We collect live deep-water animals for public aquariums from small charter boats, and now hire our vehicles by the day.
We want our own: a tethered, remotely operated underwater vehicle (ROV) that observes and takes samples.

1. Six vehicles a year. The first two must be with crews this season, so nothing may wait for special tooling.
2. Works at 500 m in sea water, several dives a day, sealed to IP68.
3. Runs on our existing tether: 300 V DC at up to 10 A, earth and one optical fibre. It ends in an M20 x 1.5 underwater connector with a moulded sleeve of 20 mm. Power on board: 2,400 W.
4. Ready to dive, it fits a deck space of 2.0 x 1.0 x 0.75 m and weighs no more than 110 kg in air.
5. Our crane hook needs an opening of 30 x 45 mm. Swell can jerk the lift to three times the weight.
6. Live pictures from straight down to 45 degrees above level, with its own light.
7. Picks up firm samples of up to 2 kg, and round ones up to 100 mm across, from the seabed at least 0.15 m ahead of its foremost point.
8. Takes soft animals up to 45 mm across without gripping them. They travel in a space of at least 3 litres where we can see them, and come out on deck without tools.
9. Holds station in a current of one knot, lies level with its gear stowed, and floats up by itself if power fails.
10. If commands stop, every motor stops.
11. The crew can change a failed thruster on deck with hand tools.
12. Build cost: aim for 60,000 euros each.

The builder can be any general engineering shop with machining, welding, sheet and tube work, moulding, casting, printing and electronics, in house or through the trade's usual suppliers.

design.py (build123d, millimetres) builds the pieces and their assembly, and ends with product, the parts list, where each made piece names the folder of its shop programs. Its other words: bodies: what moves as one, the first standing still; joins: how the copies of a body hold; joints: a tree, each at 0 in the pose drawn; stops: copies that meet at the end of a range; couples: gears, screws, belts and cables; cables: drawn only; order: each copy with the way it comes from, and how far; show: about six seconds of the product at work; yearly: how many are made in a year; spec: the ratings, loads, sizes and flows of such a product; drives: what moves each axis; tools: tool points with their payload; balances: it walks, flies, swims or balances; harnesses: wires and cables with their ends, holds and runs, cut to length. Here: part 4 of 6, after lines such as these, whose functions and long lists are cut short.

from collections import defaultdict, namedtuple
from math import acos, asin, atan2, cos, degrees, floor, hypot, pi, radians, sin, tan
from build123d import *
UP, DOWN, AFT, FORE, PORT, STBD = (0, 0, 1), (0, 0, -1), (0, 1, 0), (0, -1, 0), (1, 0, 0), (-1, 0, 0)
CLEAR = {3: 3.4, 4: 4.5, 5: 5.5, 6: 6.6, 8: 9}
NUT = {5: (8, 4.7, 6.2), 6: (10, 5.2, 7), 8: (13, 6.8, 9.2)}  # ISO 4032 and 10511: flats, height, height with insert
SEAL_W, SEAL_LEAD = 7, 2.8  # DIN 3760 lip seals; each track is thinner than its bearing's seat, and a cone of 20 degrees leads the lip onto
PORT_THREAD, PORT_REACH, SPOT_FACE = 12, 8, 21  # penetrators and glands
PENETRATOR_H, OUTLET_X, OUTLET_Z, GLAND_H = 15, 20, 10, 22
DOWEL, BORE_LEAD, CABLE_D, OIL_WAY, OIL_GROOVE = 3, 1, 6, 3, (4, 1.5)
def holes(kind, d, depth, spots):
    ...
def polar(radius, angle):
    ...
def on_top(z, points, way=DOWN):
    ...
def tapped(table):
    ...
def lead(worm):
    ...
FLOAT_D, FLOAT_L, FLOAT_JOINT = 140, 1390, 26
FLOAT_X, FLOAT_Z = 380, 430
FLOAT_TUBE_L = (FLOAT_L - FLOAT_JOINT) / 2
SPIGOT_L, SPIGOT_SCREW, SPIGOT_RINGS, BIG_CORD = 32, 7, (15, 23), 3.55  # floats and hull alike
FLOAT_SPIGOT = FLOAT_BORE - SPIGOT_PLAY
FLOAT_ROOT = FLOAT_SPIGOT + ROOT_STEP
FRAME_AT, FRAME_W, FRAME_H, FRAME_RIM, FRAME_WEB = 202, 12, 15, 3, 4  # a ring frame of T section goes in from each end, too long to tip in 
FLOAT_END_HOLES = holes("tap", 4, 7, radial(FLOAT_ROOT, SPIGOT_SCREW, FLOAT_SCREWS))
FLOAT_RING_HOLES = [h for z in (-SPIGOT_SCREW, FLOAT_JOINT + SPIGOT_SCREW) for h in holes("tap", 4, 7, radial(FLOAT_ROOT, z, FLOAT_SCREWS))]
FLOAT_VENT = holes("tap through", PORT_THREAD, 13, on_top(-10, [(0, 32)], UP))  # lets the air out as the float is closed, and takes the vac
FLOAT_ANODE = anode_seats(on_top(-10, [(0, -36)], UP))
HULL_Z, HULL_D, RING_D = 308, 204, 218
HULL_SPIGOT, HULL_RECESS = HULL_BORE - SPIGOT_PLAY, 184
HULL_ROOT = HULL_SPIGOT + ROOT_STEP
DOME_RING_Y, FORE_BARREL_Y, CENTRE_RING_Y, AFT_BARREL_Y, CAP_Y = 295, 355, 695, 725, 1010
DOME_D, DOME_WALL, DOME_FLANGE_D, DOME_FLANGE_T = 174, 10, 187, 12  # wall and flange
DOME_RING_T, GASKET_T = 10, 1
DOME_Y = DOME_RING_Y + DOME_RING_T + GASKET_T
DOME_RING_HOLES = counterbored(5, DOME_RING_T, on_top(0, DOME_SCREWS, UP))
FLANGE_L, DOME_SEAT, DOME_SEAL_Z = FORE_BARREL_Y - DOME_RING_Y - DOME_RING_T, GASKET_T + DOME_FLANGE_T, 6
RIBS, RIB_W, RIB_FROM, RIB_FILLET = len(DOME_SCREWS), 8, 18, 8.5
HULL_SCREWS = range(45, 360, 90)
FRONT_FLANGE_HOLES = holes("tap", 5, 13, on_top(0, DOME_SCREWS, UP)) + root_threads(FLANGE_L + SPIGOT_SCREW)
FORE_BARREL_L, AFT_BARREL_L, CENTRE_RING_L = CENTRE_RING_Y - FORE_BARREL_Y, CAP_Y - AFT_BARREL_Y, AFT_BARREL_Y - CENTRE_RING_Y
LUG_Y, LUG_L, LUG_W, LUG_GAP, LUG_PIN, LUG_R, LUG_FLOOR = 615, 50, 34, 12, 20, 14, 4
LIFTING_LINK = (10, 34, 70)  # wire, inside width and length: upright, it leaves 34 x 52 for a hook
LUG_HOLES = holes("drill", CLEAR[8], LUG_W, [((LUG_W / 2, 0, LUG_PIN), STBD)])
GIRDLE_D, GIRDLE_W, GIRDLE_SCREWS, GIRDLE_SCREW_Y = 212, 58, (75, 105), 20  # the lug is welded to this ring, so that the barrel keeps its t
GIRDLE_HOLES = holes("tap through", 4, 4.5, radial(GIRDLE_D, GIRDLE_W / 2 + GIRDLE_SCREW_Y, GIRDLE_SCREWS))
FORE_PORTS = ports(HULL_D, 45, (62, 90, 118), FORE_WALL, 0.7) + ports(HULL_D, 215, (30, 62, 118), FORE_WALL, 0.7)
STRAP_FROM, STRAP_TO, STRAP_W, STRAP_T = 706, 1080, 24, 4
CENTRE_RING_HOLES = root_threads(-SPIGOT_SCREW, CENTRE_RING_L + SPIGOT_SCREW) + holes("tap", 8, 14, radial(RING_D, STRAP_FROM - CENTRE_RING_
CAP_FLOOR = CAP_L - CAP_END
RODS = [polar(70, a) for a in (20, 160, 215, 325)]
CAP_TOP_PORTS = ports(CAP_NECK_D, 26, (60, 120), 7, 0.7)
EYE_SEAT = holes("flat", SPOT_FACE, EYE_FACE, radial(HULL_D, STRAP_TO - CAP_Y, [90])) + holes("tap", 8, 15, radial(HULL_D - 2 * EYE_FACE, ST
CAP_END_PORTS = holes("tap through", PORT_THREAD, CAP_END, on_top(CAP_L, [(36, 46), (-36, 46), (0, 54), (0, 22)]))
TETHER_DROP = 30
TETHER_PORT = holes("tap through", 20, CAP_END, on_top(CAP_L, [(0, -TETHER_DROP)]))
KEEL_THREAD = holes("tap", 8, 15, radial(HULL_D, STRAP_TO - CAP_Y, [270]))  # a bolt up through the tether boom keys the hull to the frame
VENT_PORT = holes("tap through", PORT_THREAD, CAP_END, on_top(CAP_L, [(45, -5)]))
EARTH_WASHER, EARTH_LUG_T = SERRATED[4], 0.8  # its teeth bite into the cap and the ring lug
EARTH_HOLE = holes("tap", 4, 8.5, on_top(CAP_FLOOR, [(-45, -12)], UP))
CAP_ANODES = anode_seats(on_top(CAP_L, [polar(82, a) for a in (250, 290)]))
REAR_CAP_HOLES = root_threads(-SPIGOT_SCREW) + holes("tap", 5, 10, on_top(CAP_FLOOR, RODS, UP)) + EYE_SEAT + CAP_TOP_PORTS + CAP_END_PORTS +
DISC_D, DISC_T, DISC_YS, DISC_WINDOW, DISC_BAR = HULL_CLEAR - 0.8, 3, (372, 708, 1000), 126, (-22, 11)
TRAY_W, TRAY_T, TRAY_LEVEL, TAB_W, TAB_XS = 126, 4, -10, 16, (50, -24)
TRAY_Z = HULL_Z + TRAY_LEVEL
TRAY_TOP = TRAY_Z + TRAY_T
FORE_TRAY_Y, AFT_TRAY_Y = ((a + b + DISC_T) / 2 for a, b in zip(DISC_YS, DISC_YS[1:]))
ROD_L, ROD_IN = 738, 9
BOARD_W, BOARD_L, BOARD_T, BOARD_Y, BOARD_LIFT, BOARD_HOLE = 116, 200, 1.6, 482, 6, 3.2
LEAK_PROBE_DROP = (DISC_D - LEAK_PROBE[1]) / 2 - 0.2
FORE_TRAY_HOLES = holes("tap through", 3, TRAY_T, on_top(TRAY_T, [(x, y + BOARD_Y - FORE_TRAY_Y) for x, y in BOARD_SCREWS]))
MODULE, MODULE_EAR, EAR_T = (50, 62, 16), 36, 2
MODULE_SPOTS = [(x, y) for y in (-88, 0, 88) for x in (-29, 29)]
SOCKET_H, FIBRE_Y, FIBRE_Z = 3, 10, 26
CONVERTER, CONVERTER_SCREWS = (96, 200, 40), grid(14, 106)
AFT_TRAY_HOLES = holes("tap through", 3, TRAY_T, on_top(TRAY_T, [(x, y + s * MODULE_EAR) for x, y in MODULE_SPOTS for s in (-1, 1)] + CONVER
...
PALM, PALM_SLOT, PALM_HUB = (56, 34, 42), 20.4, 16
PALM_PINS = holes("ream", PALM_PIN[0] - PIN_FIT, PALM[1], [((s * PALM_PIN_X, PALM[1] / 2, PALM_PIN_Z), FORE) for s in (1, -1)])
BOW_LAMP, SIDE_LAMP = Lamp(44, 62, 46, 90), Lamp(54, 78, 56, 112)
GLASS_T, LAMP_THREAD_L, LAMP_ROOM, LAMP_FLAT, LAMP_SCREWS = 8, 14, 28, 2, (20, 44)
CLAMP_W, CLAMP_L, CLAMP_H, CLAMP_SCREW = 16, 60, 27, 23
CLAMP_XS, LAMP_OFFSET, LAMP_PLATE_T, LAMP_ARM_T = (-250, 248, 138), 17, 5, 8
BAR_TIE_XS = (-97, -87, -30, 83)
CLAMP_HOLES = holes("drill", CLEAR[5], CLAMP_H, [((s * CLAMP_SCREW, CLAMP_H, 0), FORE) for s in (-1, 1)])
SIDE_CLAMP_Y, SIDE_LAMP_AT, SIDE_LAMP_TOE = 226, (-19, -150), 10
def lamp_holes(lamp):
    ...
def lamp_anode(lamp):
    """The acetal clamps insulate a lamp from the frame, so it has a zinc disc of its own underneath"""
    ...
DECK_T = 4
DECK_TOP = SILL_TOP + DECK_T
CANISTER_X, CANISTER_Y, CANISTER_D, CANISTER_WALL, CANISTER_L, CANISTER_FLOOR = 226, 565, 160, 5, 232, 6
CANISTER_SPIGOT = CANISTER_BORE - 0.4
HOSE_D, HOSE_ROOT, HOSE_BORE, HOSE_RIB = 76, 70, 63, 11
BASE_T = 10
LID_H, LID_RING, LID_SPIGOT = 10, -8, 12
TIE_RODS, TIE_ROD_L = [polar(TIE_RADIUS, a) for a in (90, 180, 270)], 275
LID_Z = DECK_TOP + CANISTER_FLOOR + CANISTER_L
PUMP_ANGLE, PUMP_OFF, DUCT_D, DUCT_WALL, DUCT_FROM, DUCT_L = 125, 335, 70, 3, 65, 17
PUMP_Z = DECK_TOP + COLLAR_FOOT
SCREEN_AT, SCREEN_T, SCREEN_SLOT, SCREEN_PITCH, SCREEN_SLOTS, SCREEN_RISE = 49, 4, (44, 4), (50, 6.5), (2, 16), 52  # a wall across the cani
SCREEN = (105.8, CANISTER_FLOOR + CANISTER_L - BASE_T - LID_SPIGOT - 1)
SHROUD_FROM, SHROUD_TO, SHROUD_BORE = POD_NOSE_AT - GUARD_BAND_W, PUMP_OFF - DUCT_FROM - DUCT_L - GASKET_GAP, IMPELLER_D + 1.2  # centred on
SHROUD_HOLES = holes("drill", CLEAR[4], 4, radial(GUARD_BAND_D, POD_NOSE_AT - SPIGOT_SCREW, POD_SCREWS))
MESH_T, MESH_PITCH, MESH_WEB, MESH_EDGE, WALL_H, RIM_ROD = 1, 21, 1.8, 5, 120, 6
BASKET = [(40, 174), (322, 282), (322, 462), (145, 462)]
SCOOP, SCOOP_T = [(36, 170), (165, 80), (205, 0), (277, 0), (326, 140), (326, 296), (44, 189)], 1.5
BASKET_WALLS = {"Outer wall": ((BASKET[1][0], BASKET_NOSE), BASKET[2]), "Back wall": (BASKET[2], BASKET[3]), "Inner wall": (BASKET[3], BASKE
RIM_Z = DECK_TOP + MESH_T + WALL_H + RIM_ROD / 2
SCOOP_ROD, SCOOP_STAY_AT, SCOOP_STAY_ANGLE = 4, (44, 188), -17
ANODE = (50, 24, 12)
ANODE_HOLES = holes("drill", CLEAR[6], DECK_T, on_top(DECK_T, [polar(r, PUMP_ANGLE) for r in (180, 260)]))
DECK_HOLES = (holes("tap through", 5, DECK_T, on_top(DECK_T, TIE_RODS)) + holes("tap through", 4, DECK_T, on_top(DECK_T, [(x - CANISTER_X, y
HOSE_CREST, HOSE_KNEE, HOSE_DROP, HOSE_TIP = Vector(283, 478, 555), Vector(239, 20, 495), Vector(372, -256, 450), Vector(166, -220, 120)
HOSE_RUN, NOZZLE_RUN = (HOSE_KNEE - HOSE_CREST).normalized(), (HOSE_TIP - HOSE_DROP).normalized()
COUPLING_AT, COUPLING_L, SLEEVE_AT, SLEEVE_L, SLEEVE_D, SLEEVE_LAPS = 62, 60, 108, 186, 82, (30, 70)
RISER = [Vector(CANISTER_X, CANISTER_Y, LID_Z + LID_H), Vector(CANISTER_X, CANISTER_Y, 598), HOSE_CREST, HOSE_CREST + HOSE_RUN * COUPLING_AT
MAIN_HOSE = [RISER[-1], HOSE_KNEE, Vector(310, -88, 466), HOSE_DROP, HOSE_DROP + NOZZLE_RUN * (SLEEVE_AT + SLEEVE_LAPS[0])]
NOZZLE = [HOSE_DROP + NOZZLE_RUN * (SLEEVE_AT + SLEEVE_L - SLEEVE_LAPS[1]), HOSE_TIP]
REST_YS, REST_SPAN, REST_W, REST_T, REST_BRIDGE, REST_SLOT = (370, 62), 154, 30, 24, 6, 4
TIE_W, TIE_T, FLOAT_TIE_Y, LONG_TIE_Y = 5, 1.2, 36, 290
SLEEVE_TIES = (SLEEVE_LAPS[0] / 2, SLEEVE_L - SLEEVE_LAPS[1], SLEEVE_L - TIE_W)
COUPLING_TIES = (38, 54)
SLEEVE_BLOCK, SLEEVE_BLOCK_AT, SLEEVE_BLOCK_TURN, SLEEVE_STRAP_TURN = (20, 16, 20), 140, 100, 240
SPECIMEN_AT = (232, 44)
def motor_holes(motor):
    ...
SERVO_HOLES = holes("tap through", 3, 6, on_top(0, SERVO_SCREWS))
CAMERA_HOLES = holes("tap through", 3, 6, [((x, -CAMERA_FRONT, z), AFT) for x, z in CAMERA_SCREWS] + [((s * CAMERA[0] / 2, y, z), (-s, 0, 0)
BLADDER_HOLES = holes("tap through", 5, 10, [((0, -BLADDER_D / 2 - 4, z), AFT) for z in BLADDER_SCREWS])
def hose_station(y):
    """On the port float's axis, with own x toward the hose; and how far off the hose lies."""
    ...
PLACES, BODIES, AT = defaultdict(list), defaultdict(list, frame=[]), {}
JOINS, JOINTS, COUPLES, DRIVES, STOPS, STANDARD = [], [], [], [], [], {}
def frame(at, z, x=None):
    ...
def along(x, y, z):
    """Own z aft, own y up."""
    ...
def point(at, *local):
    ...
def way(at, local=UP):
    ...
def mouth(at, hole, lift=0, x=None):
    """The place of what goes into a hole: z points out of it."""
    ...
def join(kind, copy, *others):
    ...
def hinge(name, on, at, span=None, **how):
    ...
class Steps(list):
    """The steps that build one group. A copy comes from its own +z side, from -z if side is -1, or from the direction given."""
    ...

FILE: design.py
def build_frame():
    s = Steps("frame weldment")
    sills = [s.put("Sill", frame((-SIDE_X, SILL_YS[0], SKID_Z), PORT, AFT))]
    braces = [s.weld("Brace", frame((k * BRACE_XS[0], SILL_YS[0] + SILL_W / 2, SKID_Z), (k * (BRACE_XS[1] - BRACE_XS[0]), BRACE_RUN, 0), (-k * BRACE_RUN, BRACE_XS[1] - BRACE_XS[0], 0)), AFT, sills[0]) for k in (-1, 1)]
    sills.append(s.weld("Sill", frame((-SIDE_X, SILL_YS[1], SKID_Z), PORT, AFT), AFT, *braces))
    deck = s.weld("Deck", Pos(CANISTER_X, CANISTER_Y, SILL_TOP), UP, sills[0], braces[1])
    s.weld("Pod collar", PUMP_COLLAR, UP, deck)
    pedestal = s.weld("Pedestal", Pos(0, SILL_YS[0], SILL_TOP), UP, sills[0])
    s.weld("Hull saddle", frame((0, SILL_YS[0], HULL_Z), AFT, DOWN), UP, pedestal)
    top = Steps("upper frame")
    rails = [top.put("Rail", Pos(-RAIL_X, CROSSBAR_YS[0], FLOAT_Z))]
    beam = top.weld("Stern beam", frame((-RAIL_X, SILL_YS[1], BEAM_Z), PORT, UP), PORT, rails[0])
    rails.append(top.weld("Rail", Pos(RAIL_X, CROSSBAR_YS[0], FLOAT_Z), PORT, beam))
    bar = top.weld("Crossbar", frame((-SADDLE_X, CROSSBAR_YS[0], FLOAT_Z), PORT), FORE, *rails)
    boom = top.weld("Tether boom", along(0, SILL_YS[1], BEAM_Z), AFT, beam)
    top.weld("Keel bush", Pos(0, STRAP_TO, BEAM_Z - TUBE_D / 2), UP, boom)
    top.weld("Boom plate", Pos(0, TETHER_CLAMP_Y, BOOM_TOP), UP, boom)
    top.weld("Hull saddle", frame((0, SILL_YS[1], HULL_Z), AFT, DOWN), UP, beam, boom)
    gussets = []
    for k, rail in zip((-1, 1), rails):
        top.weld("Pod collar", along(k * STERN_X, SILL_YS[1], STERN_Z), UP, beam)
        shell = top.weld("Float saddle", float_station(k, CROSSBAR_YS[0]), (k, 0, 0), bar)
        pad = top.weld("Saddle pad", frame((k * (RAIL_X + TUBE_D / 2), MID_SADDLE_Y, FLOAT_Z), (k, 0, 0), AFT), 1, rail)
        top.weld("Float saddle", float_station(k, MID_SADDLE_Y), (k, 0, 0), pad)
        gussets.append(top.weld("Gusset", frame((k * FLOAT_X, CROSSBAR_YS[0] + k * GUSSET_T / 2, FLOAT_Z), (0, -k, 0), (k, 0, 0)), FORE, bar, shell, travel=60))
    s.fit(top)
    join("weld", sills[1], *rails)
    for k, gusset in zip((-1, 1), gussets):
        side, middle = Steps(f"{SIDES[k]} side"), Pos(k * SIDE_X, SIDE_FRONT + SIDE_HALF, SKID_Z)
        hoops = [side.put("Side hoop", middle)]
        if k < 0:
            stand = Steps("shelf on its post")
            post = stand.put("Shelf post", frame((-SIDE_X, POST_Y, SKID_Z), UP, AFT))
            stand.weld("Shelf", SHELF_AT, UP, post, travel=100)
            side.fit(stand, AFT, 400)
            join("weld", post, hoops[0])
            side.weld("Bow plate", frame((-SIDE_X, SIDE_FRONT - TUBE_D / 2, 0), FORE, PORT), FORE, hoops[0])
        hoops.append(side.weld("Side hoop", middle * Rot(0, 0, 180), AFT, hoops[0]))
        s.fit(side, (k, 0, 0), 220)
        join("weld", hoops[0], sills[0], gusset)
        join("weld", hoops[1], sills[1])
    s.weld("Arm base", Pos(ARM_X, YAW_Y, FOOT_Z - ARM_BASE_T), UP, "Side hoop-1", sills[0])
    s.weld("Ballast plate", BALLAST_AT, UP, hoops[1])
    return s


def float_station(k, y):
    """On a float's axis: own x inboard, own y up."""
    return frame((k * FLOAT_X, y, FLOAT_Z), (0, k, 0), (-k, 0, 0))


def spigot_rings(s, at, d):
    for z in SPIGOT_RINGS:
        s.o_ring(at, d, z, BIG_CORD)


def build_camera():
    s, centre = Steps("camera unit"), Pos(0, TILT_Y, HULL_Z)
    s.put("Front disc", along(0, DISC_YS[0], HULL_Z))
    head = Steps("camera head", "tilt")
    camera = head.put("Zoom camera", centre)
    join("glue", head.put("Tie mount", centre * Pos(*TIE_MOUNT_AT), travel=10), camera)
    head.put("Camera cradle", centre, FORE)
    head.screws(centre, CAMERA_HOLES[:4], CRADLE_T, 6, "Button")
    for k, piece, table in ((-1, "Tilt wheel", CAMERA_HOLES[4:6]), (1, "Tilt stub", CAMERA_HOLES[6:])):
        trunnion = head.put(piece, centre * frame((k * CRADLE_X, 0, 0), (k, 0, 0), AFT))
        head.screws(centre, table, CRADLE_T + TRUNNION_HOLES[0].depth, 12)
        side, at = Steps(f"{SIDES[k]} cheek"), centre * frame((k * (CHEEK_X + CHEEK_T / 2) - CHEEK_T / 2, 0, 0), PORT, AFT)
        cheek = side.put("Camera cheek", at)
        outer, inner = side.bearing(696, centre * frame((k * CHEEK_X, 0, 0), (k, 0, 0)), "frame", "tilt")
        join("press", outer, cheek)
        join("press", inner, trunnion)
        if k < 0:
            drive = at * Pos(TILT_CENTRES, 0, 0)
            servo = side.unit("Tilt servo", "Tilt servo shaft", drive, "tilt pinion", -1)
            side.screws(drive, SERVO_HOLES, CHEEK_T, 10)
            pinion = fit_pinion(side, drive * Pos(0, 0, CHEEK_T + 0.5), "frame", "tilt pinion")
            COUPLES.append({"follows": "tilt pinion", "drive": "tilt", "ratio": TILT_TEETH.count / PINION.count, "between": [pinion, trunnion]})
            DRIVES.append({"joint": "tilt", "by": servo, "rated": 0.8, "peak": 1.5, "speed": 30})
        else:
            s.fit(head, PORT, 40)
        s.fit(side, (k, 0, 0), 40)
        s.screws(at, tapped(CHEEK_HOLES), DISC_T, 10)
    hinge("tilt", "frame", centre * frame((0, 0, 0), STBD), [0, 150])
    return s


def fit_pinion(s, at, on, body):
    hinge(body, on, at)
    s.body = body
    pinion = s.put("Pinion", at, travel=20)
    s.screws(at, PINION_HOLES, -0.2, 3, "Set")
    s.body = on
    return pinion


def build_chassis():
    def nuts(y, travel):
        for spot in RODS:
            s.standard("Nut M5", "ISO4032 M5", along(0, y, HULL_Z) * Pos(*spot), -1, travel)

    s = Steps("chassis")
    s.put("Rear cap", CAP_AT)
    spigot_rings(s, CAP_AT * Rot(180, 0, 0), HULL_SPIGOT)
    for hole, k in zip(CAP_TOP_PORTS, (-1, 1)):
        s.put("Angle penetrator", mouth(CAP_AT, hole, x=(0.3 * k, -1, 0)), travel=20)
    for hole, k in zip(CAP_END_PORTS, (-1, 1)):
        s.put("Angle penetrator", mouth(CAP_AT, hole, x=(k, 0, 0.3)), travel=20)
    s.put("Depth sensor", mouth(CAP_AT, CAP_END_PORTS[2]))
    s.put("Angle penetrator", mouth(CAP_AT, CAP_END_PORTS[3], x=(1, 0, -1)), travel=20)
    s.put("Tether socket", mouth(CAP_AT, TETHER_PORT[0]))
    s.put("Vent plug", mouth(CAP_AT, VENT_PORT[0]))
    s.anodes(CAP_AT, CAP_ANODES)
    s.put("Earth lock washer", mouth(CAP_AT, EARTH_HOLE[0]), travel=20)
    s.standard("Earth screw", "ISO4762 M4x8", mouth(CAP_AT, EARTH_HOLE[0], EARTH_WASHER[2] + EARTH_LUG_T), travel=20)
    for x, y in RODS:
        s.standard("Chassis rod", f"ROD M5x{ROD_L}", CAP_AT * Pos(x, y, CAP_FLOOR + ROD_IN), -1, 140)
    nuts(DISC_YS[2] + DISC_T, 660)
    s.put("Chassis disc", along(0, DISC_YS[2], HULL_Z), -1, 660)
    power, under = Steps("power tray"), Pos(0, AFT_TRAY_Y, TRAY_Z)
    power.put("Aft tray", under)
    for (x, y), piece in zip(MODULE_SPOTS, 5 * ["Motor driver"] + ["Fibre modem"]):
        power.put(piece, under * Pos(x, y, TRAY_T))
    power.screws(under, AFT_TRAY_HOLES[:-4], EAR_T, 5)
    power.put("Converter", under * Rot(0, 180, 0))
    power.screws(under, holes("tap", 3, TRAY_T, on_top(0, CONVERTER_SCREWS, UP)), EAR_T, 5)
    for k in SIDES:
        at = frame((0, AFT_TRAY_Y + BRIDGE_Y, HULL_Z), (0, -k, 0), (k, 0, 0))
        bridge = power.put("Heat bridge", at, DOWN)
        power.screws(at, BRIDGE_HOLES, TRAY_T, 10)
        for hole in BRIDGE_PINS:
            power.pin(DOWEL, 10, mouth(at, hole, -SHOE_PIN_IN), bridge)
        face = at * Rot(0, 0, SHOE_ANGLE) * frame((BRIDGE_FACE, 0, 0), PORT, UP)
        join("glue", power.put("Gap pad", face), bridge, power.put("Heat shoe", face * Pos(0, 0, GAP_PAD_SET)))
    s.fit(power, FORE, 660)
    middle = s.put("Chassis disc", along(0, DISC_YS[1], HULL_Z), -1, 380)
    join("glue", s.put("Leak probe", frame((0, DISC_YS[1], HULL_Z - LEAK_PROBE_DROP), FORE, PORT), travel=20), middle)
    nuts(DISC_YS[1] - NUT[5][1], 380)
    control, under = Steps("control tray"), Pos(0, FORE_TRAY_Y, TRAY_Z)
    control.put("Fore tray", under)
    for hole in FORE_TRAY_HOLES:
        control.put("Spacer sleeve", mouth(under, hole))
    control.put("Control board", Pos(0, BOARD_Y, TRAY_TOP + BOARD_LIFT))
    control.screws(under, FORE_TRAY_HOLES, BOARD_LIFT + BOARD_T, 12)
    s.fit(control, FORE, 380)
    s.fit(build_camera(), FORE, 40)
    nuts(DISC_YS[0] - NUT[5][1], 80)
    return s


def fit_hull(s):
    shell, fore, ring = Steps("hull shell"), along(0, FORE_BARREL_Y, HULL_Z), along(0, CENTRE_RING_Y, HULL_Z)
    barrels = [shell.put("Fore barrel", fore)]
    hanger, lug, girdle_at = Steps("lifting point"), Pos(0, LUG_Y, HULL_Z + GIRDLE_D / 2), along(0, LUG_Y - GIRDLE_W / 2, HULL_Z)
    girdle = hanger.put("Lifting girdle", girdle_at)
    hanger.weld("Lifting lug", lug, UP, girdle)
    shell.fit(hanger, AFT, 120)
    join("glue", girdle, barrels[0])  # epoxy, which also fills the crevice
    shell.screws(girdle_at, GIRDLE_HOLES, 0, 6, "Button")
    middle = Steps("centre ring")
    middle.put("Centre ring", ring)
    spigot_rings(middle, ring * Rot(180, 0, 0), HULL_SPIGOT)
    spigot_rings(middle, ring * Pos(0, 0, CENTRE_RING_L), HULL_SPIGOT)
    shell.fit(middle, AFT)
    barrels.append(shell.put("Aft barrel", along(0, AFT_BARREL_Y, HULL_Z)))
    wall = (HULL_D - HULL_ROOT) / 2
    shell.bonding_screws(ring, CENTRE_RING_HOLES[:-2], wall, 10)
    shell.put("Lifting link", lug * frame((0, 0, LUG_FLOOR + LIFTING_LINK[0] + LIFTING_LINK[1] / 2), PORT, AFT), UP, body="lifting link")
    shell.bolts(lug, LUG_HOLES, 0, 45)
    hinge("lifting link", "frame", lug * frame((0, 0, LUG_PIN), PORT), slack=True)  # loose on its bolt
    s.fit(shell, path=[(0, 0, 2), (0, 110, 0), (0, 0, 260)])
    for y, n in zip(HULL_STRAP_YS, (0, 0, 1)):
        s.band(("Hull strap", "Stern strap")[n], frame((0, y, HULL_Z), AFT, DOWN), barrels[n], f"Hull saddle-{n + 1}")
    for hole, outlet in zip(tapped(FORE_PORTS), ((-1, -0.3, 0), (-0.6, -1, 0), (0.2, -1, 0), (0, -0.4, -1), (-1, 0.4, 0), (1, -0.1, 0))):
        s.put("Angle penetrator", mouth(fore, hole, x=outlet), travel=20)
    s.fit(build_chassis(), AFT, 760)
    s.bonding_screws(CAP_AT, REAR_CAP_HOLES[:len(HULL_SCREWS)], wall, 10, then=[(0, 200, 0)])
    s.screws(CAP_AT, KEEL_THREAD, KEEL_BUSH_L, 50)
    head, flange = Steps("dome head"), along(0, DOME_RING_Y + DOME_RING_T, HULL_Z)
    head.put("Front flange", flange)
    spigot_rings(head, fore, HULL_SPIGOT)
    head.o_ring(flange, DOME_FLANGE_D, DOME_SEAL_Z, 2.65, -1)
    head.put("Dome", along(0, DOME_Y, HULL_Z), -1)
    head.put("Dome gasket", flange, -1, 100)
    head.put("Dome ring", along(0, DOME_RING_Y, HULL_Z), -1, 100)
    head.screws(flange, FRONT_FLANGE_HOLES[:RIBS], DOME_RING_T - DOME_RING_HOLES[-1].depth, 16)
    s.fit(head, FORE, 130)
    s.bonding_screws(flange, FRONT_FLANGE_HOLES[RIBS:], wall, 10)


def build_pod(name, at, motor, rating):
    s, plate, nose = Steps(name + " pod"), at * Pos(0, 0, POD_MOTOR_AT), at * Pos(0, 0, POD_NOSE_AT)
    shaft_at, tail = plate * Pos(0, 0, PLATE_T), at * Pos(0, 0, POD_TAIL_AT)
    hinge(name, "frame", at)
    core = Steps(name + " core")
    DRIVES.append({"joint": name, "by": core.motor(motor, POD_MOTOR, plate, name), **rating})
    disc_copy = core.put("Pod motor plate", plate)
    core.screws(plate, motor_holes(POD_MOTOR), PLATE_T - 4.2, 8)
    core.pin(DOWEL, 10, plate * Pos(*POD_DOWEL), disc_copy)
    rotor = Steps(name + " shaft", name)
    shaft = rotor.put("Propeller shaft", shaft_at)
    bearings = [rotor.bearing(6902, shaft_at, "frame", name, -1), rotor.bearing(6902, nose * Pos(0, 0, NOSE_BEARING), "frame", name, travel=120)]
    core.fit(rotor, way(at), 30)
    head = Steps(name + " nose")
    cone = head.put("Pod nose", nose)
    head.o_ring(nose, POD_SPIGOT, NOSE_RING, POD_CORD)
    join("press", head.put("Lip seal 14", nose * Pos(0, 0, NOSE_SEAL + SEAL_W) * Rot(180, 0, 0), way(at)), cone)  # its lip faces the oil, which the bottle keeps 0.3 bar above the sea
    head.plug("Bleed screw", nose, POD_BLEED)
    for outer, inner in bearings:
        join("press", outer, cone)
        join("press", inner, shaft)
    core.fit(head, way(at), 160)
    s.put("Pod tube", tail)
    s.fit(core, way(at), 220)
    end = Steps(name + " tail")
    end.put("Pod tail", tail)
    end.o_ring(tail, POD_SPIGOT, POD_RING, POD_CORD)
    end.anodes(tail, POD_ANODE)
    s.fit(end, -way(at))
    wall = (POD_D - POD_ROOT) / 2
    s.screws(tail, POD_TAIL_HOLES, wall, 12, "Button")
    s.screws(tail, POD_BONDS, 5 - wall, 5, "Set")
    if "stern" in name:
        guard = Steps(name + " guard")
        foot = nose * Pos(0, 0, -GUARD_BAND_W)
        collar = guard.put("Guard band", foot)
        struts = [guard.weld("Guard strut", foot * Rot(0, 0, a + 45) * Pos((GUARD_BAND_D + STRUT_ROD) / 2, 0), 1, collar) for a in POD_SCREWS]
        ring = guard.weld("Guard ring", at * Pos(0, 0, GUARD_ATS[0]), 1, *struts, travel=60)
        rungs = [guard.weld("Guard rung", at * Pos(*polar(RUNG_R, a), GUARD_ATS[0] + GUARD_WIRE / 2), 1, ring) for a in POD_SCREWS]
        guard.weld("Guard ring", at * Pos(0, 0, GUARD_ATS[1]), 1, *struts, *rungs, travel=60)
        s.fit(guard, way(at), 140)
        s.screws(nose, tapped(POD_NOSE_HOLES), (GUARD_BAND_D - POD_ROOT) / 2, 16, "Button")
    elif "heave" in name:
        s.screws(nose, tapped(POD_NOSE_HOLES), wall, 12, "Button")
    for piece, hole in zip(("Gland", "Oil bottle", "Fill nipple", "Bleed screw"), tapped(POD_TUBE_HOLES)):
        s.plug(piece, tail, [hole])
    return s


def fit_propeller(s, name, at, piece):
    hub = at * Pos(0, 0, POD_MOTOR_AT + PLATE_T + HUB_AT)
    s.body = name
    s.standard("Washer M10", "ISO7089 M10", hub * Pos(0, 0, -HUB_WASHER[2]), travel=80)
    s.put(piece, hub, travel=80, **({"turn": {"at": hub.position, "axis": way(hub), "angle": 60}} if "heave" in name else {}))  # the rail passes between two blades
    s.pin(DOWEL, 20, hub * frame((-10, 0, PIN_AT - HUB_AT), PORT), next(c for c in BODIES[name] if c.startswith("Propeller shaft")))
    s.standard("Washer M8", "ISO7089 M8", hub * Pos(0, 0, HUB_L))
    s.standard("Lock nut M8", "ISO7040 M8", hub * Pos(0, 0, HUB_L + 1.6))
    s.screws(AT[s.put("Spinner", hub * Pos(0, 0, HUB_L))], SPINNER_HOLES, -0.5, 8, "Set")
    s.body = "frame"


def close_collar(s, at):
    cap = s.put("Heave collar cap" if abs(way(at).Z) > 0.5 else "Collar cap", at, way(at, AFT), 45)
    join("clamp", cap, f"Pod tube-{len(PLACES['Pod tube'])}")
    s.screws(at, COLLAR_HOLES, COLLAR_CAP_HOLES[0].depth + 2 * COLLAR_GAP, 25)


def fit_pump(s):
    at = PUMP_COLLAR * Rot(0, 0, 180)
    pod = build_pod("pump", at, "Pump motor", {"rated": 0.5, "peak": 1, "speed": 18000})
    fit_propeller(pod, "pump", at, "Impeller")
    join("glue", pod.put("Pump shroud", at, travel=150), pod.put("Pump gasket", at * Pos(0, 0, SHROUD_TO)))
    pod.screws(at, SHROUD_HOLES, 0, 16, "Button")
    s.fit(pod, UP, 50)
    close_collar(s, PUMP_COLLAR)


def fit_thrusters(s):
    rating = {"rated": 2, "peak": 3.8, "speed": 4800}  # the propeller takes 2 N m at 800 rpm and gives 85 N
    beam = Steps("heave beam")
    bar = beam.put("Heave beam", frame((-HEAVE_BEAM_L / 2, HEAVE_Y, BEAM_Z), PORT))
    shell = beam.weld("Beam saddle", frame((0, HEAVE_Y, HULL_Z), AFT, DOWN), UP, bar)
    collars = {k: frame((k * HEAVE_X, HEAVE_Y, BEAM_Z), UP, (0, -k, 0)) for k in SIDES}
    for k, at in collars.items():
        beam.weld("Heave collar", at, (k, 0, 0), bar)
    beam.weld("Beam tab", Pos(0, STRAP_FROM, BEAM_TAB_Z), FORE, bar)
    s.fit(beam, path=[(0, 0, -9), (-560, 0, 0)])
    s.screws(AT["Centre ring-1"], CENTRE_RING_HOLES[-2:-1], BEAM_TAB_T, 16)
    for y, out in zip(HULL_BAND_YS, (FORE, AFT)):
        s.band("Hull band", frame((0, y, HULL_Z), out, DOWN), "Aft barrel-1", shell)
    for k, propeller in ((-1, "Left propeller"), (1, "Right propeller")):
        name, at = f"{SIDES[k]} stern", frame((k * STERN_X, SILL_YS[1], STERN_Z), AFT, DOWN)
        pod = build_pod(name, at, "Thruster motor", rating)
        fit_propeller(pod, name, at, propeller)
        s.fit(pod, UP, 200)
        close_collar(s, along(k * STERN_X, SILL_YS[1], STERN_Z))
        name, at = f"{SIDES[k]} heave", frame((k * HEAVE_X, HEAVE_Y, BEAM_Z), UP, FORE)
        s.fit(build_pod(name, at, "Thruster motor", rating), path=[(k * 14, 0, 0), (0, 0, 440)])
        close_collar(s, collars[k])
        fit_propeller(s, name, at, propeller)
    guard, crown = Steps("top guard"), HULL_Z + RING_D / 2
    strap = guard.put("Top strap", Pos(0, (STRAP_FROM + STRAP_TO) / 2, crown))
    stays = [guard.weld("Hoop stay", Pos(0, y, STAY_Z), UP, strap) for y in STAY_YS]
    for k in SIDES:
        hoop = guard.weld("Guard hoop", frame((k * HOOP_TIP, HEAVE_Y, HOOP_Z), UP, (k, 0, 0)), UP, *stays)
        for j in (-1, 1):
            guard.weld("Hoop tab", frame((k * RAIL_X, HEAVE_Y + j * (HOOP_R - HOOP_BOLT), FLOAT_Z + TUBE_D / 2), UP, (j, 0, 0)), DOWN, hoop)
    s.plug("Eye spacer", CAP_AT, EYE_SEAT)
    s.fit(guard)
    for rail in PLACES["Rail"]:
        s.bolts(rail, RAIL_BOLTS, HOOP_TAB[2], 45)
    s.screws(AT["Centre ring-1"], CENTRE_RING_HOLES[-1:], STRAP_T, 16)
    s.put("Eye bolt", Pos(0, STRAP_TO, crown + STRAP_T) * Rot(0, 0, 90))


def fit_tether_clamp(s):
    """It comes off before the chassis is drawn."""
    at = along(0, TETHER_CLAMP_Y, HULL_Z - TETHER_DROP)
    s.put("Tether post", at * Rot(0, 0, 180), UP, 40)
    s.put("Tether cap", at, UP, 40)
    s.bolts(AT["Boom plate-1"], BOOM_PLATE_HOLES, TETHER_POST_H + TETHER_CAP_H, 110)


def build_worm_joint(name, on, shaft_on, at, motor, rating):
    """The case belongs to the body on, and its shaft to the body shaft_on. The worm passes 38% of the motor's work."""
    s, worm_body, out = Steps(name + " joint", on), name + " worm", at * Rot(0, 0, LINK_TURN[name])
    worm_at = at * frame((CASE_R, CENTRES, 0), STBD, FORE)
    plate, can_at = worm_at * Pos(0, 0, -PLATE_T), at * frame((CASE_BACK, CENTRES, 0), PORT, AFT)
    hinge(worm_body, on, worm_at)
    case = s.put("Gear case", at)
    s.put("Worm shim", worm_at * Pos(0, 0, CASE_R - WORM_FLOOR), -1, 100)
    far_outer, far_inner = s.bearing(7001, worm_at * Pos(0, 0, WORM_FAR), on, worm_body, -1, 100)
    output = Steps(name + " shaft", shaft_on)
    shaft = output.put("Yaw shaft" if on == "frame" else "Joint shaft", out)
    for seat in (out * Rot(0, 0, a) for a in KEY_ANGLES):
        output.put("Key", seat * Pos(KEY_FLOOR, 0), way(seat, PORT))
    wheel = output.put("Worm wheel", out)
    output.put("Wheel spacer", out * Pos(0, 0, WHEEL_HUB[2] / 2))
    s.fit(output, way(at), 80)
    for k in (0, 1):
        face = at * Rot(0, 0, GROOVE_TURN[name]) * Rot(180 * k, 0, 0) * Pos(0, 0, CASE_W / 2)
        side = Steps(f"{name} cover {k + 1}", on)
        cover = side.put("Bearing cover", face)
        outer, inner = side.bearing(6804, face * Pos(0, 0, -COVER_SPIGOT), on, shaft_on, -1)
        join("press", cover, outer, side.put("Lip seal 19", face * Pos(0, 0, COVER_SEAL + SEAL_W) * Rot(180, 0, 0), -1))
        join("press", inner, shaft)
        side.o_ring(face, WHEEL_ROOM, COVER_RING, 2)
        s.fit(side, way(face), 40)
        s.screws(face, holes("tap", 4, 0, on_top(0, COVER_SCREWS)), COVER_T, 12)
    rotor = Steps(worm_body, worm_body)
    worm = rotor.put("Worm", worm_at)
    near_outer, near_inner = rotor.bearing(7902, worm_at, on, worm_body, -1)  # face to face with the far one: 2.0 kN of thrust at the shoulder's peak, of 2.2 allowed
    for ring, seat in ((far_outer, case), (near_outer, case), (near_inner, worm)):
        join("press", ring, seat)
    join("glue", far_inner, worm)  # oil-proof anaerobic retaining compound of medium strength keeps the ring from creeping; the shoulder takes the thrust
    s.fit(rotor, way(can_at), 100, lead=lead(JOINT_WORM), at=worm_at.position)
    COUPLES.append({"follows": worm_body, "drive": name, "ratio": -JOINT_TEETH.count, "between": [worm, wheel]})
    core = Steps(name + " motor", on)
    DRIVES.append({"joint": name, "by": core.motor(motor, JOINT_MOTOR, plate, worm_body), **rating})
    disc_copy = core.put("Joint motor plate", plate)
    core.screws(plate, motor_holes(JOINT_MOTOR), PLATE_T - 2, 10, "Button")
    core.pin(DOWEL, 10, plate * Pos(0, JOINT_DOWEL), disc_copy)
    s.fit(core, way(can_at), 50)
    can = Steps(name + " can", on)
    can.put("Motor can", can_at)
    can.o_ring(can_at, CAN_BORE, CAN_RING, 1.5)
    can.plug("Bleed screw", can_at, CAN_BLEED)
    can.put("Angle penetrator" if on == "frame" else "Oil elbow", mouth(can_at, CAN_HOLES[-1], x=PORT), travel=20)  # tight before the motor is plugged on
    s.fit(can, way(can_at), 130)
    s.screws(can_at, holes("tap", 4, 0, on_top(0, CAN_SCREWS)), CAN_FLANGE, 16)
    s.put("Oil elbow" if on == "frame" else "Vent plug", mouth(at, CASE_PORT[0], x=AFT), travel=20)
    return s


def build_link(name, body, piece, at, k=1):
    """A link with its stop pins, which stand out toward the joint; k: the side of the case on which it lies."""
    s = Steps(f"{name} link {len(PLACES[piece]) + 1}", body)
    link, cover = s.put(piece, at), f"Bearing cover-{2 * list(RANGES).index(name) + 1}"
    pins = [s.pin(*STOP_PIN, at * Pos(x, y, -STOP_REACH if k > 0 else LINK_T + STOP_REACH - STOP_PIN[1]), link) for x, y in stop_pins(name)]
    if k > 0:
        STOPS.extend({"joint": name, "at": limit, "between": [pins[n], cover]} for n, limit in zip((0, -1), RANGES[name]))
    return s


def fit_shaft_end(s, at, hole):
    s.put("Shaft washer", mouth(at, hole, END_GAP), travel=10)
    s.screws(at, [hole], END_GAP + 1.5, 16)

def build_forearm():
    s, at = Steps("forearm", "elbow"), FOREARM_AXIS
    can_at, plate, wrist, spindle_at, palm_at = (at * Pos(0, 0, z) for z in (FOREARM_AT, WRIST_PLATE_AT, WRIST_AT, SPINDLE_AT, PALM_AT))
    hinge("wrist", "elbow", wrist, [-170, 170])
    hinge("jaw worm", "wrist", wrist)
    s.put("Forearm", can_at)
    for piece, hole in zip(("Oil elbow", "Fill valve"), tapped(FOREARM_PORTS)):  # tight before the motors are plugged on
        s.put(piece, mouth(can_at, hole, x=(0.4, 1, 0)), travel=20)
    core, side = Steps("hand motors", "elbow"), plate * Pos(WRIST_CENTRES, 0)
    disc_copy = core.put("Wrist motor plate", plate)
    core.pin(DOWEL, 10, plate * Pos(*WRIST_DOWEL), disc_copy)
    DRIVES.append({"joint": "wrist", "by": core.unit("Hand motor", "Hand motor shaft", side, "wrist pinion", -1), "rated": 4, "peak": 8, "speed": 45})
    DRIVES.append({"joint": "jaw", "by": core.motor("Jaw motor", HAND_MOTOR, plate, "jaw worm", -1), "rated": 4.4, "peak": 6, "speed": 12, "with": "wrist"})
    for motor in (side, plate):
        core.screws(motor, motor_holes(HAND_MOTOR), WRIST_PLATE_T - 2, 8, "Button")
    pinion = fit_pinion(core, side * Pos(0, 0, WRIST_PLATE_T + 0.5), "elbow", "wrist pinion")
    core.body, worm_at = "jaw worm", at * Pos(0, 0, JAW_WORM_AT)
    core.put("Back thrust washer", plate * Pos(0, 0, WRIST_PLATE_T))
    worm = core.put("Jaw worm", worm_at)
    core.put("Thrust washer", spindle_at * Pos(0, 0, THRUST_SEAT - THRUST_WASHER[2]), travel=100)
    for z in JAW_RINGS:
        core.o_ring(worm_at, 12, z, 1.5)
    s.fit(core, way(at), 120)
    head = Steps("wrist", "elbow")
    housing = head.put("Wrist housing", wrist)
    head.o_ring(wrist, FOREARM_BORE, WRIST_RING, 2)
    rotor, (back, front) = Steps("wrist spindle", "wrist"), (wrist * Pos(0, 0, z) for z in WRIST_BEARINGS)
    spindle = rotor.put("Wrist spindle", spindle_at)
    bearings = [rotor.bearing(6804, back, "elbow", "wrist")]
    head.fit(rotor, -way(at), 60)  # it drops into the warmed housing
    bearings.append(head.bearing(6804, front, "elbow", "wrist"))  # pressed by both rings, with the spindle's wheel on the anvil
    for outer, inner in bearings:
        join("press", outer, housing)
        join("press", inner, spindle)
    join("snap", head.put("Circlip", spindle_at * Pos(0, 0, SPINDLE_CLIP), body="wrist"), spindle)
    join("press", head.put("Lip seal 20", wrist * Pos(0, 0, WRIST_SEAL + SEAL_W) * Rot(180, 0, 0), -1), housing)
    COUPLES.append({"follows": "wrist pinion", "drive": "wrist", "ratio": -WRIST_TEETH.count / PINION.count, "between": [pinion, spindle]})
    s.fit(head, way(at), 100)
    s.screws(can_at, FOREARM_HOLES[:6], WRIST_HOUSING_HOLES[0].depth, 16)
    s.body = "wrist"
    palm = s.put("Palm", palm_at)
    for hole in PALM_PINS:
        s.pin(*PALM_PIN, mouth(palm_at, hole, -(PALM[1] + PALM_PIN[1]) / 2), palm)
    for k, name in ((1, "jaw"), (-1, "second jaw")):
        pivot = palm_at * frame((k * JAW_X, 0, JAW_PIVOT), (0, k, 0), UP)
        hinge(name, "wrist", pivot, [0, JAW_OPEN])
        jaw, half = Steps(name, name), JAW_TEETH.width / 2
        plates = [jaw.put("Finger", pivot * Pos(0, 0, -half - FINGER_T))]
        wheel = jaw.put("Jaw wheel", palm_at * frame((k * JAW_X, 0, JAW_PIVOT), AFT, UP), way(pivot))
        pad = jaw.put("Finger pad", pivot * Pos(0, 0, -half))
        plates.append(jaw.put("Finger", pivot * Pos(0, 0, half)))
        for (x, y), middle in zip(FINGER_PINS, (wheel, pad, pad)):
            jaw.pin(DOWEL, 20, pivot * Pos(x, y, -half - FINGER_T), middle, *plates)
        s.fit(jaw, way(palm_at, (k, 0, 0)), 50)
        s.pin(6, PALM[1], pivot * Pos(0, 0, -PALM[1] / 2), palm)
        COUPLES.append({"follows": "jaw worm", "drive": name, "ratio": -JAW_TEETH.count, "between": [worm, wheel]} if k > 0
                       else {"follows": name, "drive": "jaw worm", "ratio": -1 / JAW_TEETH.count, "between": [wheel, worm]})
    return s


def build_junction_box():
    s = Steps("junction box")
    s.put("Junction box", BOX_AT)
    s.put("Arm driver", BOX_AT * Pos(0, 0, -BOX_ROOM[2]), travel=70)
    s.screws(BOX_AT, DRIVER_THREADS, EAR_T, 5)
    s.plug("Bleed screw", BOX_AT, BOX_BLEED)
    for piece, hole in zip(["Angle penetrator"] + 4 * ["Oil elbow"], BOX_TOP_PORTS + BOX_SIDE_PORTS):
        s.put(piece, mouth(BOX_AT, hole, x=AFT), travel=20)
    return s


def build_arm():
    def beside(at, k, inner):
        return at * Pos(0, 0, k * (inner + LINK_T / 2) - LINK_T / 2)

    def mounts(k):
        return [h for h in CASE_HOLES if h.d == 6 and h.way.Z == -k]

    s, quick = Steps("arm"), {"rated": 20, "peak": 35, "speed": 20}
    hinge("yaw", "frame", YAW, RANGES["yaw"])  # the scoop lies at 93, the basket at 105 to 133; the controller keeps the arm clear of dome, float and side lamp; one range
    hinge("shoulder", "yaw", SHOULDER * Rot(180, 0, 0), RANGES["shoulder"])
    hinge("elbow", "shoulder", ELBOW, RANGES["elbow"])
    s.put("Arm foot", FOOT_AT)
    s.anodes(FOOT_AT, FOOT_ANODE)
    s.fit(build_worm_joint("yaw", "frame", "yaw", YAW, "Joint motor", quick))
    s.screws(YAW, mounts(-1), ARM_BASE_T, 20)
    s.body, turntable = "yaw", YAW * Pos(0, 0, LINK_AT)
    table = build_link("yaw", "yaw", "Turntable", turntable)
    for hole in TURNTABLE_DOWELS:
        table.pin(*FORK_DOWEL, mouth(turntable, hole, LINK_T - FORK_DOWEL[1]), "Turntable-1")
    s.fit(table)
    fit_shaft_end(s, YAW, YAW_SHAFT_HOLES[0])
    upper = Steps("upper arm", "shoulder")
    upper.anodes(AT[upper.put("Upper arm plate", beside(UPPER, 1, CASE_W / 2))], UPPER_PLATE_HOLES[1:2])
    upper.fit(build_worm_joint("shoulder", "shoulder", "yaw", SHOULDER, "Shoulder motor", {"rated": 40, "peak": 55, "speed": 15}), PORT, 100)
    upper.fit(build_worm_joint("elbow", "shoulder", "elbow", ELBOW, "Joint motor", quick), PORT, 100)
    port_plate = AT[upper.put("Upper arm plate", beside(UPPER, -1, CASE_W / 2), PORT)]
    for case in (SHOULDER, ELBOW):
        upper.screws(case, mounts(1) + mounts(-1), LINK_T, 16, "Button")
    upper.put("Shoulder bumper", SHOULDER * frame((-CASE_R, BUMPER_AT, 0), STBD, UP))
    upper.screws(SHOULDER, CASE_HOLES[-len(BUMPER_SCREWS):], BUMPER[2], 10)
    upper.put("Shoulder shield", SHOULDER * frame((0, -CASE_R, 0), FORE, UP))
    upper.screws(SHOULDER, [h for h in CASE_HOLES if h.d == 5], SHIELD_T, 12, "Button")
    for x, y in GUARD_SCREWS:
        upper.put("Guard spacer", port_plate * Pos(x, y, -GUARD_LIFT), PORT)
    upper.put("Cable guard", port_plate * Pos(0, 0, -GUARD_LIFT - CABLE_GUARD_T), PORT)
    upper.screws(port_plate, holes("tap", 4, 0, on_top(0, GUARD_SCREWS, UP)), GUARD_LIFT + CABLE_GUARD_T, 50)
    for k, end in zip((1, -1), JOINT_SHAFT_HOLES):
        s.fit(build_link("shoulder", "yaw", "Shoulder fork", beside(SHOULDER * Rot(0, 0, LINK_TURN["shoulder"]), k, LINK_AT), k), (-k, 0, 0), 60)
        s.screws(turntable, [h for h in TURNTABLE_HOLES if h.way.Y == -k], LINK_T, 20, "Button")
        if k > 0:
            s.fit(upper, PORT, 140)
        fit_shaft_end(s, SHOULDER, end)
    lower = build_forearm()
    s.body = lower.body = "elbow"
    for k, steps, end in zip((1, -1), (lower, s), JOINT_SHAFT_HOLES):
        steps.fit(build_link("elbow", "elbow", "Fork plate", beside(ELBOW * Rot(0, 0, LINK_TURN["elbow"]), k, LINK_AT), k), (k, 0, 0), 60)
        steps.screws(AT["Forearm-1"], [h for h in FOREARM_HOLES if h.d == 6 and h.way.X == k], LINK_T, 20)
        if k > 0:
            s.fit(lower, path=[(15, 0, 0), way(UPPER, FORE) * 160])
        fit_shaft_end(s, ELBOW, end)
    s.anodes(AT["Fork plate-2"], FORK_ANODE)
    s.body = "frame"
    s.fit(build_junction_box(), PORT)
    s.screws(BOX_AT, BOX_MOUNTS, ARM_BASE_T, 20)
    s.put("Box gasket", BOX_AT)
    s.put("Box lid", BOX_AT * Pos(0, 0, 0.8 * GASKET_T))
    s.screws(BOX_AT, LID_THREADS, 0.8 * GASKET_T + LID_T, 16)
    return s


def fit_arm(s):
    s.put("Arm compensator", BLADDER, UP, 40)
    s.screws(BLADDER, BLADDER_HOLES, SHELF_T, 16)
    s.fit(build_arm(), path=[(16, 0, 0), (0, -520, 0)])
    for hole in ARM_BASE_HOLES:
        s.put("Washer M8", mouth(AT["Arm base-1"], hole, ARM_BASE_T), travel=10)
    s.screws(AT["Arm base-1"], ARM_BASE_HOLES, ARM_BASE_T + 1.6, 25)


def build_lamp(name, lamp, at):
    s, front = Steps(f"{name.lower()} {len(PLACES[name + ' body']) + 1}"), at * Pos(0, 0, lamp.length)
    s.put(name + " body", at)
    s.put(name + " LED", front * Pos(0, 0, -LAMP_ROOM))
    s.o_ring(front, lamp.glass, 2 - GLASS_T, 2, -1)
    s.put(name + " glass", front * Pos(0, 0, -GLASS_T))
    s.put(name + " bezel", front)
    s.put("Gland", mouth(at, lamp_holes(lamp)[-1]))
    s.anodes(at, tapped(lamp_anode(lamp)))
    return s


def fit_lamps(s):
    """Each lamp is screwed to its plate, which two clamp halves hold to a tube."""
    for n, (x, k) in enumerate(zip(CLAMP_XS, (1, -1, 1))):
        clamp = frame((x, CROSSBAR_YS[0], FLOAT_Z), PORT, AFT)
        plate = frame((x, CROSSBAR_YS[0], FLOAT_Z - CLAMP_H - LAMP_PLATE_T), UP, (0, -k, 0))
        at = frame(point(plate, 0, LAMP_OFFSET, LAMP_FLAT - BOW_LAMP.body / 2) + Vector(AFT) * sum(LAMP_SCREWS) / 2, FORE, PORT)
        if n < 2:
            lamp = build_lamp("Bow lamp", BOW_LAMP, at)
        else:
            lamp = Steps("sample camera")
            lamp.put("Sample camera", at)
        hang_lamp(s, lamp, BOW_LAMP, at, "Lamp plate", plate, clamp, DOWN)
    plate = Pos(-SIDE_X, SIDE_CLAMP_Y, SIDE_TOP + CLAMP_H)
    at = plate * Pos(*SIDE_LAMP_AT, LAMP_FLAT - SIDE_LAMP.body / 2) * Rot(0, 0, SIDE_LAMP_TOE) * frame((0, 0, 0), FORE, PORT)
    hang_lamp(s, build_lamp("Side lamp", SIDE_LAMP, at), SIDE_LAMP, at, "Lamp arm", plate, along(-SIDE_X, SIDE_CLAMP_Y, SIDE_TOP) * Rot(0, 0, 180), UP)
    for x in BAR_TIE_XS:
        join("tie", s.put("Bar tie", frame((x, CROSSBAR_YS[0], FLOAT_Z), PORT, (0, 1, -1)), in_place="tied"), "Crossbar-1")


def hang_lamp(s, group, lamp, at, piece, plate, clamp, come):
    group.put(piece, plate)
    group.screws(at, lamp_holes(lamp)[:2], *((LAMP_ARM_T, 16) if piece == "Lamp arm" else (LAMP_PLATE_T, 12)))
    s.put("Tube clamp", clamp * Rot(0, 0, 180), come, 30)
    s.fit(group, FORE, 200, **({"path": [(0, -95, 0), (0, 0, 200)]} if come == DOWN else {}))
    s.put("Tube clamp", clamp, -Vector(come), 30)
    s.screws(clamp, CLAMP_HOLES, 0, 60)


def build_float(k):
    s, ring = Steps(f"{SIDES[k]} float"), along(k * FLOAT_X, FLOAT_TUBE_L, FLOAT_Z)
    nose, tail, wall = along(k * FLOAT_X, 0, FLOAT_Z), frame((k * FLOAT_X, FLOAT_L, FLOAT_Z), FORE, PORT), (FLOAT_D - FLOAT_ROOT) / 2
    s.put("Float ring", ring)
    spigot_rings(s, ring * Rot(180, 0, 0), FLOAT_SPIGOT)
    spigot_rings(s, ring * Pos(0, 0, FLOAT_JOINT), FLOAT_SPIGOT)
    for piece, at in (("Float nose", nose), ("Float tail", tail)):
        half, cap = (Steps(f"{SIDES[k]} {piece.lower()}{what}") for what in (" tube", ""))
        shell = half.put("Float tube", at)
        for side in (-1, 1):
            middle = FLOAT_TUBE_L / 2 + side * ((FLOAT_TUBE_L - FRAME_W) / 2 - FRAME_AT)
            join("press", half.put("Float frame", at * Pos(0, 0, middle), side, FRAME_AT + 2 * FRAME_W), shell)
        cap.put(piece, at)
        spigot_rings(cap, at, FLOAT_SPIGOT)
        for group in (half, cap):
            s.fit(group, -way(at))
        s.bonding_screws(at, FLOAT_END_HOLES, wall, 8)
    s.bonding_screws(ring, FLOAT_RING_HOLES, wall, 8)
    s.anodes(tail, FLOAT_ANODE)
    s.plug("Vent plug", tail, FLOAT_VENT)
    return s


def fit_floats(s):
    bar = Steps("stern crossbar")
    tie_bar = bar.put("Crossbar", frame((-SADDLE_X, CROSSBAR_YS[1], FLOAT_Z), PORT))
    bar.weld("Tow tab", along(TOW_TAB_X, CROSSBAR_YS[1] - TOW_TAB[2] / 2, FLOAT_Z - (TUBE_D + TOW_TAB[1]) / 2), DOWN, tie_bar)
    for k in SIDES:
        bar.weld("Ferrule", frame((k * (SADDLE_X - FERRULE_L), CROSSBAR_YS[1], FLOAT_Z), (k, 0, 0)), 1, tie_bar)
    stern = {k: bar.weld("Float saddle", float_station(k, CROSSBAR_YS[1]), (k, 0, 0), f"Ferrule-{n}") for n, k in enumerate(SIDES, 1)}
    for n, k in enumerate(SIDES):
        s.fit(build_float(k), (k, 0, 0))
        for y, half in zip(FLOAT_BAND_YS, (1, 2, 2)):
            s.band("Float band", float_station(k, y), f"Float tube-{2 * n + half}", f"Float saddle-{2 * n + half}")
    s.fit(bar, AFT, 140)
    for n, k in enumerate(SIDES, 1):
        s.band("Float band", float_station(k, FLOAT_BAND_YS[3]), f"Float tube-{2 * n}", stern[k])
        middle, *straps = [frame((k * FLOAT_X, y, FLOAT_Z), (0, k, 0), UP) for y in FOAM_YS]
        block = s.put("Lift foam", middle, UP)
        for half, strap in enumerate(straps, 2 * n - 1):
            s.band("Foam band", strap, f"Float tube-{half}", block)


def fit_canister(s):
    jar, at = Steps("canister"), Pos(CANISTER_X, CANISTER_Y, DECK_TOP)
    base = jar.put("Canister base", at)
    wall = jar.put("Canister", at * Pos(0, 0, CANISTER_FLOOR) * Rot(0, 0, PUMP_ANGLE))
    duct = jar.put("Pump duct", frame(Vector(CANISTER_X, CANISTER_Y, PUMP_Z) + PUMP_WAY * DUCT_FROM, PUMP_WAY, UP))
    screen = jar.put("Pump screen", at * Rot(0, 0, PUMP_ANGLE) * frame((SCREEN_AT, 0, BASE_T + SCREEN[1] / 2), PORT, AFT), UP, CANISTER_L)
    join("glue", wall, base, duct)  # acrylic cement
    join("glue", screen, base)  # and a bead of cement seals both its edges to the canister, up to the slots
    for x, y in TIE_RODS:
        s.standard("Tie rod", f"ROD M5x{TIE_ROD_L}", at * Pos(x, y, TIE_ROD_L - DECK_T - 9), -1, TIE_ROD_L + 20)
        s.standard("Lock nut M5", "ISO7040 M5", at * Pos(x, y, -DECK_T) * Rot(180, 0, 0), travel=30)
    s.fit(jar, PORT, 240)
    cover, lid = Steps("canister lid"), Pos(CANISTER_X, CANISTER_Y, LID_Z)
    cover.put("Canister lid", lid)
    cover.o_ring(lid, CANISTER_SPIGOT, LID_RING, BIG_CORD)
    s.fit(cover, path=[(0, 0, 40), (-120, 0, 0), (0, 0, 300)])
    for x, y in TIE_RODS:
        s.standard("Knurled nut", "DIN466 M5", lid * Pos(x, y, LID_H), travel=30)


def fit_basket(s):
    basket, corner = Steps("basket"), Pos(*BASKET[0], DECK_TOP)
    bottom = basket.put("Basket floor", corner)
    scoop = basket.weld("Scoop", corner * Pos(0, 0, -SCOOP_T), DOWN, bottom)
    walls = []
    for piece, (a, b) in BASKET_WALLS.items():
        run = (Vector(b) - Vector(a)).normalized()
        at = frame((Vector(a) + Vector(b)) / 2 + Vector(0, 0, DECK_TOP + MESH_T + WALL_H / 2), run.cross(Vector(UP)), run)
        walls.append(basket.weld(piece, at * Pos(0, 0, -MESH_T / 2), UP, bottom))
    rim = basket.weld("Basket rim", Pos(*BASKET[0], RIM_Z), UP, *walls)
    basket.weld("Scoop stay", Pos(*SCOOP_STAY_AT, RIM_Z + (RIM_ROD + SCOOP_ROD) / 2) * Rot(0, 0, SCOOP_STAY_ANGLE), UP, rim, scoop)
    s.fit(basket, FORE, 300)
    s.screws(AT["Deck-1"], DECK_HOLES[3:], MESH_T, 6, "Button", then=[(0, 0, 150), (0, -500, 0)])
    s.put("Rolled net", Pos(*BASKET[0], RIM_Z + RIM_ROD / 2), in_place="tied")
    join("rests", s.put("Specimen", Pos(*SPECIMEN_AT, DECK_TOP)), scoop)


def fit_hose(s):
    riser = s.put("Riser hose", Pos(RISER[0]))
    join("press", riser, "Canister lid-1")  # over the barb
    s.band("Hose clip", Pos(RISER[0]) * Pos(0, 0, 1.5 * HOSE_RIB), riser)
    coupling = s.put("Hose coupling", frame(RISER[-1] - HOSE_RUN * COUPLING_L / 2, HOSE_RUN, Vector(UP).cross(HOSE_RUN)))
    hose = s.put("Suction hose", Pos(MAIN_HOSE[0]), in_place="threaded")  # pushed in straight, then bent to its way
    join("glue", coupling, riser, hose)  # polyurethane sealant, as in the sleeve
    for y in REST_YS:
        at = hose_station(y)[0]
        rest = s.put("Hose rest", at, FORE, 30)
        s.band("Rest band", at * Pos(0, 0, REST_T / 4), "Float tube-3", rest)
        join("tie", s.put("Rest tie", at * Pos(REST_SPAN, 0, REST_T / 4) * Rot(0, 0, 180), in_place="tied"), hose, rest)
    join("tie", s.put("Long tie", hose_station(LONG_TIE_Y)[0], in_place="tied"), hose, "Float tube-3")
    join("tie", s.put("Float tie", float_station(1, FLOAT_TIE_Y) * Rot(0, 0, -55), in_place="tied"), "Float tube-3")
    join("tie", s.put("Hose tie", frame((MAIN_HOSE[1] + MAIN_HOSE[2]) / 2, MAIN_HOSE[2] - MAIN_HOSE[1]), in_place="tied"), hose)
    sleeve_at = frame(HOSE_DROP + NOZZLE_RUN * SLEEVE_AT, NOZZLE_RUN, NOZZLE_RUN.cross(Vector(UP)))
    sleeve = s.put("Sight sleeve", sleeve_at)
    join("glue", sleeve, hose, s.put("Nozzle hose", Pos(NOZZLE[0]), NOZZLE_RUN, 90))
    ties = [s.put("Sleeve tie", sleeve_at * Pos(0, 0, z), in_place="tied") for z in SLEEVE_TIES]
    for name in ties:
        join("tie", name, sleeve)
    join("tie", s.put("Sleeve strap", sleeve_at * Rot(0, 0, SLEEVE_STRAP_TURN), in_place="tied"), *ties[1:])
    for z in COUPLING_TIES:
        join("tie", s.put("Sleeve tie", AT[coupling] * Pos(0, 0, z), in_place="tied"), coupling)
    block_at = sleeve_at * Rot(0, 0, SLEEVE_BLOCK_TURN) * Pos(0, 0, SLEEVE_BLOCK_AT)
    join("glue", s.put("Sleeve block", block_at, way(block_at, PORT), 20), sleeve)


SIDES = {-1: "starboard", 1: "port"}
BOLT = {d: size for size, d in CLEAR.items()}
CAP_AT = along(0, CAP_Y, HULL_Z)
PUMP_WAY = Vector(*polar(1, PUMP_ANGLE))
PUMP_COLLAR = frame(Vector(CANISTER_X, CANISTER_Y, PUMP_Z) + PUMP_WAY * PUMP_OFF, -PUMP_WAY, PUMP_WAY.cross(Vector(UP)))
YAW = frame((ARM_X, YAW_Y, YAW_Z), UP, AFT)
UPPER = frame((ARM_X, YAW_Y, ARM_Z), STBD, (0, *polar(1, STOW)))
SHOULDER, ELBOW = UPPER * Rot(0, 0, SPLAY), UPPER * Pos(UPPER_ARM, 0) * Rot(0, 180, 0)
FOREARM_AXIS = frame(ELBOW.position, way(ELBOW * Rot(0, 0, -FOLD), PORT), STBD)
FOOT_AT, SHELF_AT, BALLAST_AT = Pos(ARM_X, YAW_Y, FOOT_Z), Pos(-SIDE_X, POST_Y, SHELF_Z), Pos(SIDE_X + BALLAST_OUT, BALLAST_Y, TUBE_D)
BLADDER = SHELF_AT * along(*BLADDER_AT, SHELF_T + BLADDER_D / 2 + 4)
BOX_AT = frame(point(FOOT_AT, *BOX_OFF, ARM_BASE_T + BOX[1] / 2), FORE, PORT)
UNSTOW = {"elbow": {"shoulder": 80}, "yaw": {"shoulder": 120, "elbow": -60}}  # the arm swings out of the frame before it unfolds and slews

ORDER = Steps("vehicle")
ORDER.fit(build_frame())
for seat in ANODE_HOLES:
    ORDER.put("Anode", mouth(AT["Deck-1"], seat, x=PUMP_WAY))
ORDER.bolts(AT["Deck-1"], ANODE_HOLES, ANODE[2], 25)
fit_pump(ORDER)
fit_canister(ORDER)
fit_hull(ORDER)
fit_thrusters(ORDER)
fit_tether_clamp(ORDER)
fit_arm(ORDER)
fit_basket(ORDER)
fit_lamps(ORDER)
fit_floats(ORDER)
fit_hose(ORDER)
for station in WEIGHT_YS:
    ORDER.put("Trim weight", BALLAST_AT * Pos(0, station, BALLAST_T), PORT, 120)
ORDER.bolts(BALLAST_AT, BALLAST_HOLES, WEIGHT[2], 40)


# ================================================================ wiring
# Rails      300 V from the surface (4.5 A steady, 8.3 A at most), by the tether socket to the converter; 48 V 50 A from the converter to J1 of the control board.
#            The loads take 26 A steady and 46 A with every motor at its peak. Behind a diode and a capacitor that bridges 25 ms, the board makes
#            12 V 2 A (main camera, tilt, modem, depth sensor) and from that 3.3 V 0.5 A (logic, tilt encoder); before them, 24 V 3 A (yaw). All converters switch.
# Wet leads  share no rail with modem or controller: the sample camera's 12 V and the yaw encoder's 3.3 V each come from the 24 V by a converter that limits at 0.8 A,
#            lamps and arm have their own fuses, and the arm's pair and the encoders' pair each end on a transceiver that bears 70 V. The drivers' bus stays in the hull, and has a TVS array at its sockets.
# Thrusters  and pump: 48 V 4.2 A (8 A peak, the driver's limit) each, by a 10 A fuse and J2 to J6 to a driver, and on through the rear cap to the pod.
# Tilt, yaw  bridges on the board: J10 to the servo, J15 through the fore barrel to the yaw can.
# Arm        48 V 2 A (3 A peak, 4 A fuse) and its own RS-485 from J16 by the screened trunk to the driver in the junction box, and 24 V from there to shoulder, elbow,
#            wrist and jaw. These three leads are loose twisted pairs in 6 x 4 tubes, which also bring each housing the compensator's oil.
#            Their cores are threaded through the elbows once these are tight, and run unbroken from the driver's plug to a plug in each motor's back.
# Angles     every arm motor and the tilt servo has a multi-turn absolute encoder that needs no battery, and answers on an RS-485 pair: no axis needs homing.
# Video      a balanced pair from each camera (J9, J14), and a screened cable of their own from J18 to the modem, down the middle of the chassis.
# Lamps      48 V 0.42 A each from J11 to J13, dimmed together. Depth sensor: J8, read in steps of 2.3 cm by a 16-bit converter. Modem: J7, and the fibre.
# Leak       J19: sea water in the probe's wick pulls an input of the controller low, and the console sounds its alarm.
# Earth      from the tether socket to a screw of its own in the rear cap, and to the converter.
# Stop       the console's stop button cuts the 300 V; each driver also stops when the bus falls silent.
#            A second small controller on the board, with firmware of its own, only listens to the bus. Half a second after the console's last command
#            it switches off the feeds of all drivers and of the arm, and the bridges of tilt and yaw.
def end(copy, by, at, out, row=PORT):
    return {"on": copy, "by": by, "at": point(AT[copy], *at), "out": way(AT[copy], out), "row": way(AT[copy], row)}


def outside(copy, by="mould"):
    return end(copy, by, (OUTLET_X, 0, OUTLET_Z), PORT, AFT)


def potted(number, wall, cores):
    """The plug is moulded onto a unit's own cable once this has been threaded through its gland."""
    copy = f"Angle penetrator-{number}"
    return outside(copy, f"M12 power {cores}") | {"on": wall, "drawn": copy, "fitted_in_place": True, "keyed": "numbered sleeve"}  # a rubber underwater plug


def inside(copy, by="lead"):
    return end(copy, by, (0, 0, -PORT_REACH), DOWN)


def board(ref):
    return {"board": "Control board-1", "ref": ref, "keyed": "numbered sleeve"}


def socket(copy, by, size, spot):
    return end(copy, by, (*spot[:2], size[2] + SOCKET_H), UP) | {"keyed": "numbered sleeve"}


def gland(number):
    at = AT[f"Gland-{number}"]
    return {"by": f"Gland-{number}", "at": point(at, 0, 0, (GLAND_H - PORT_REACH) / 2), "along": -way(at)}


def tie(copy, at, heading):
    return {"tie": copy, "at": at, "along": heading}
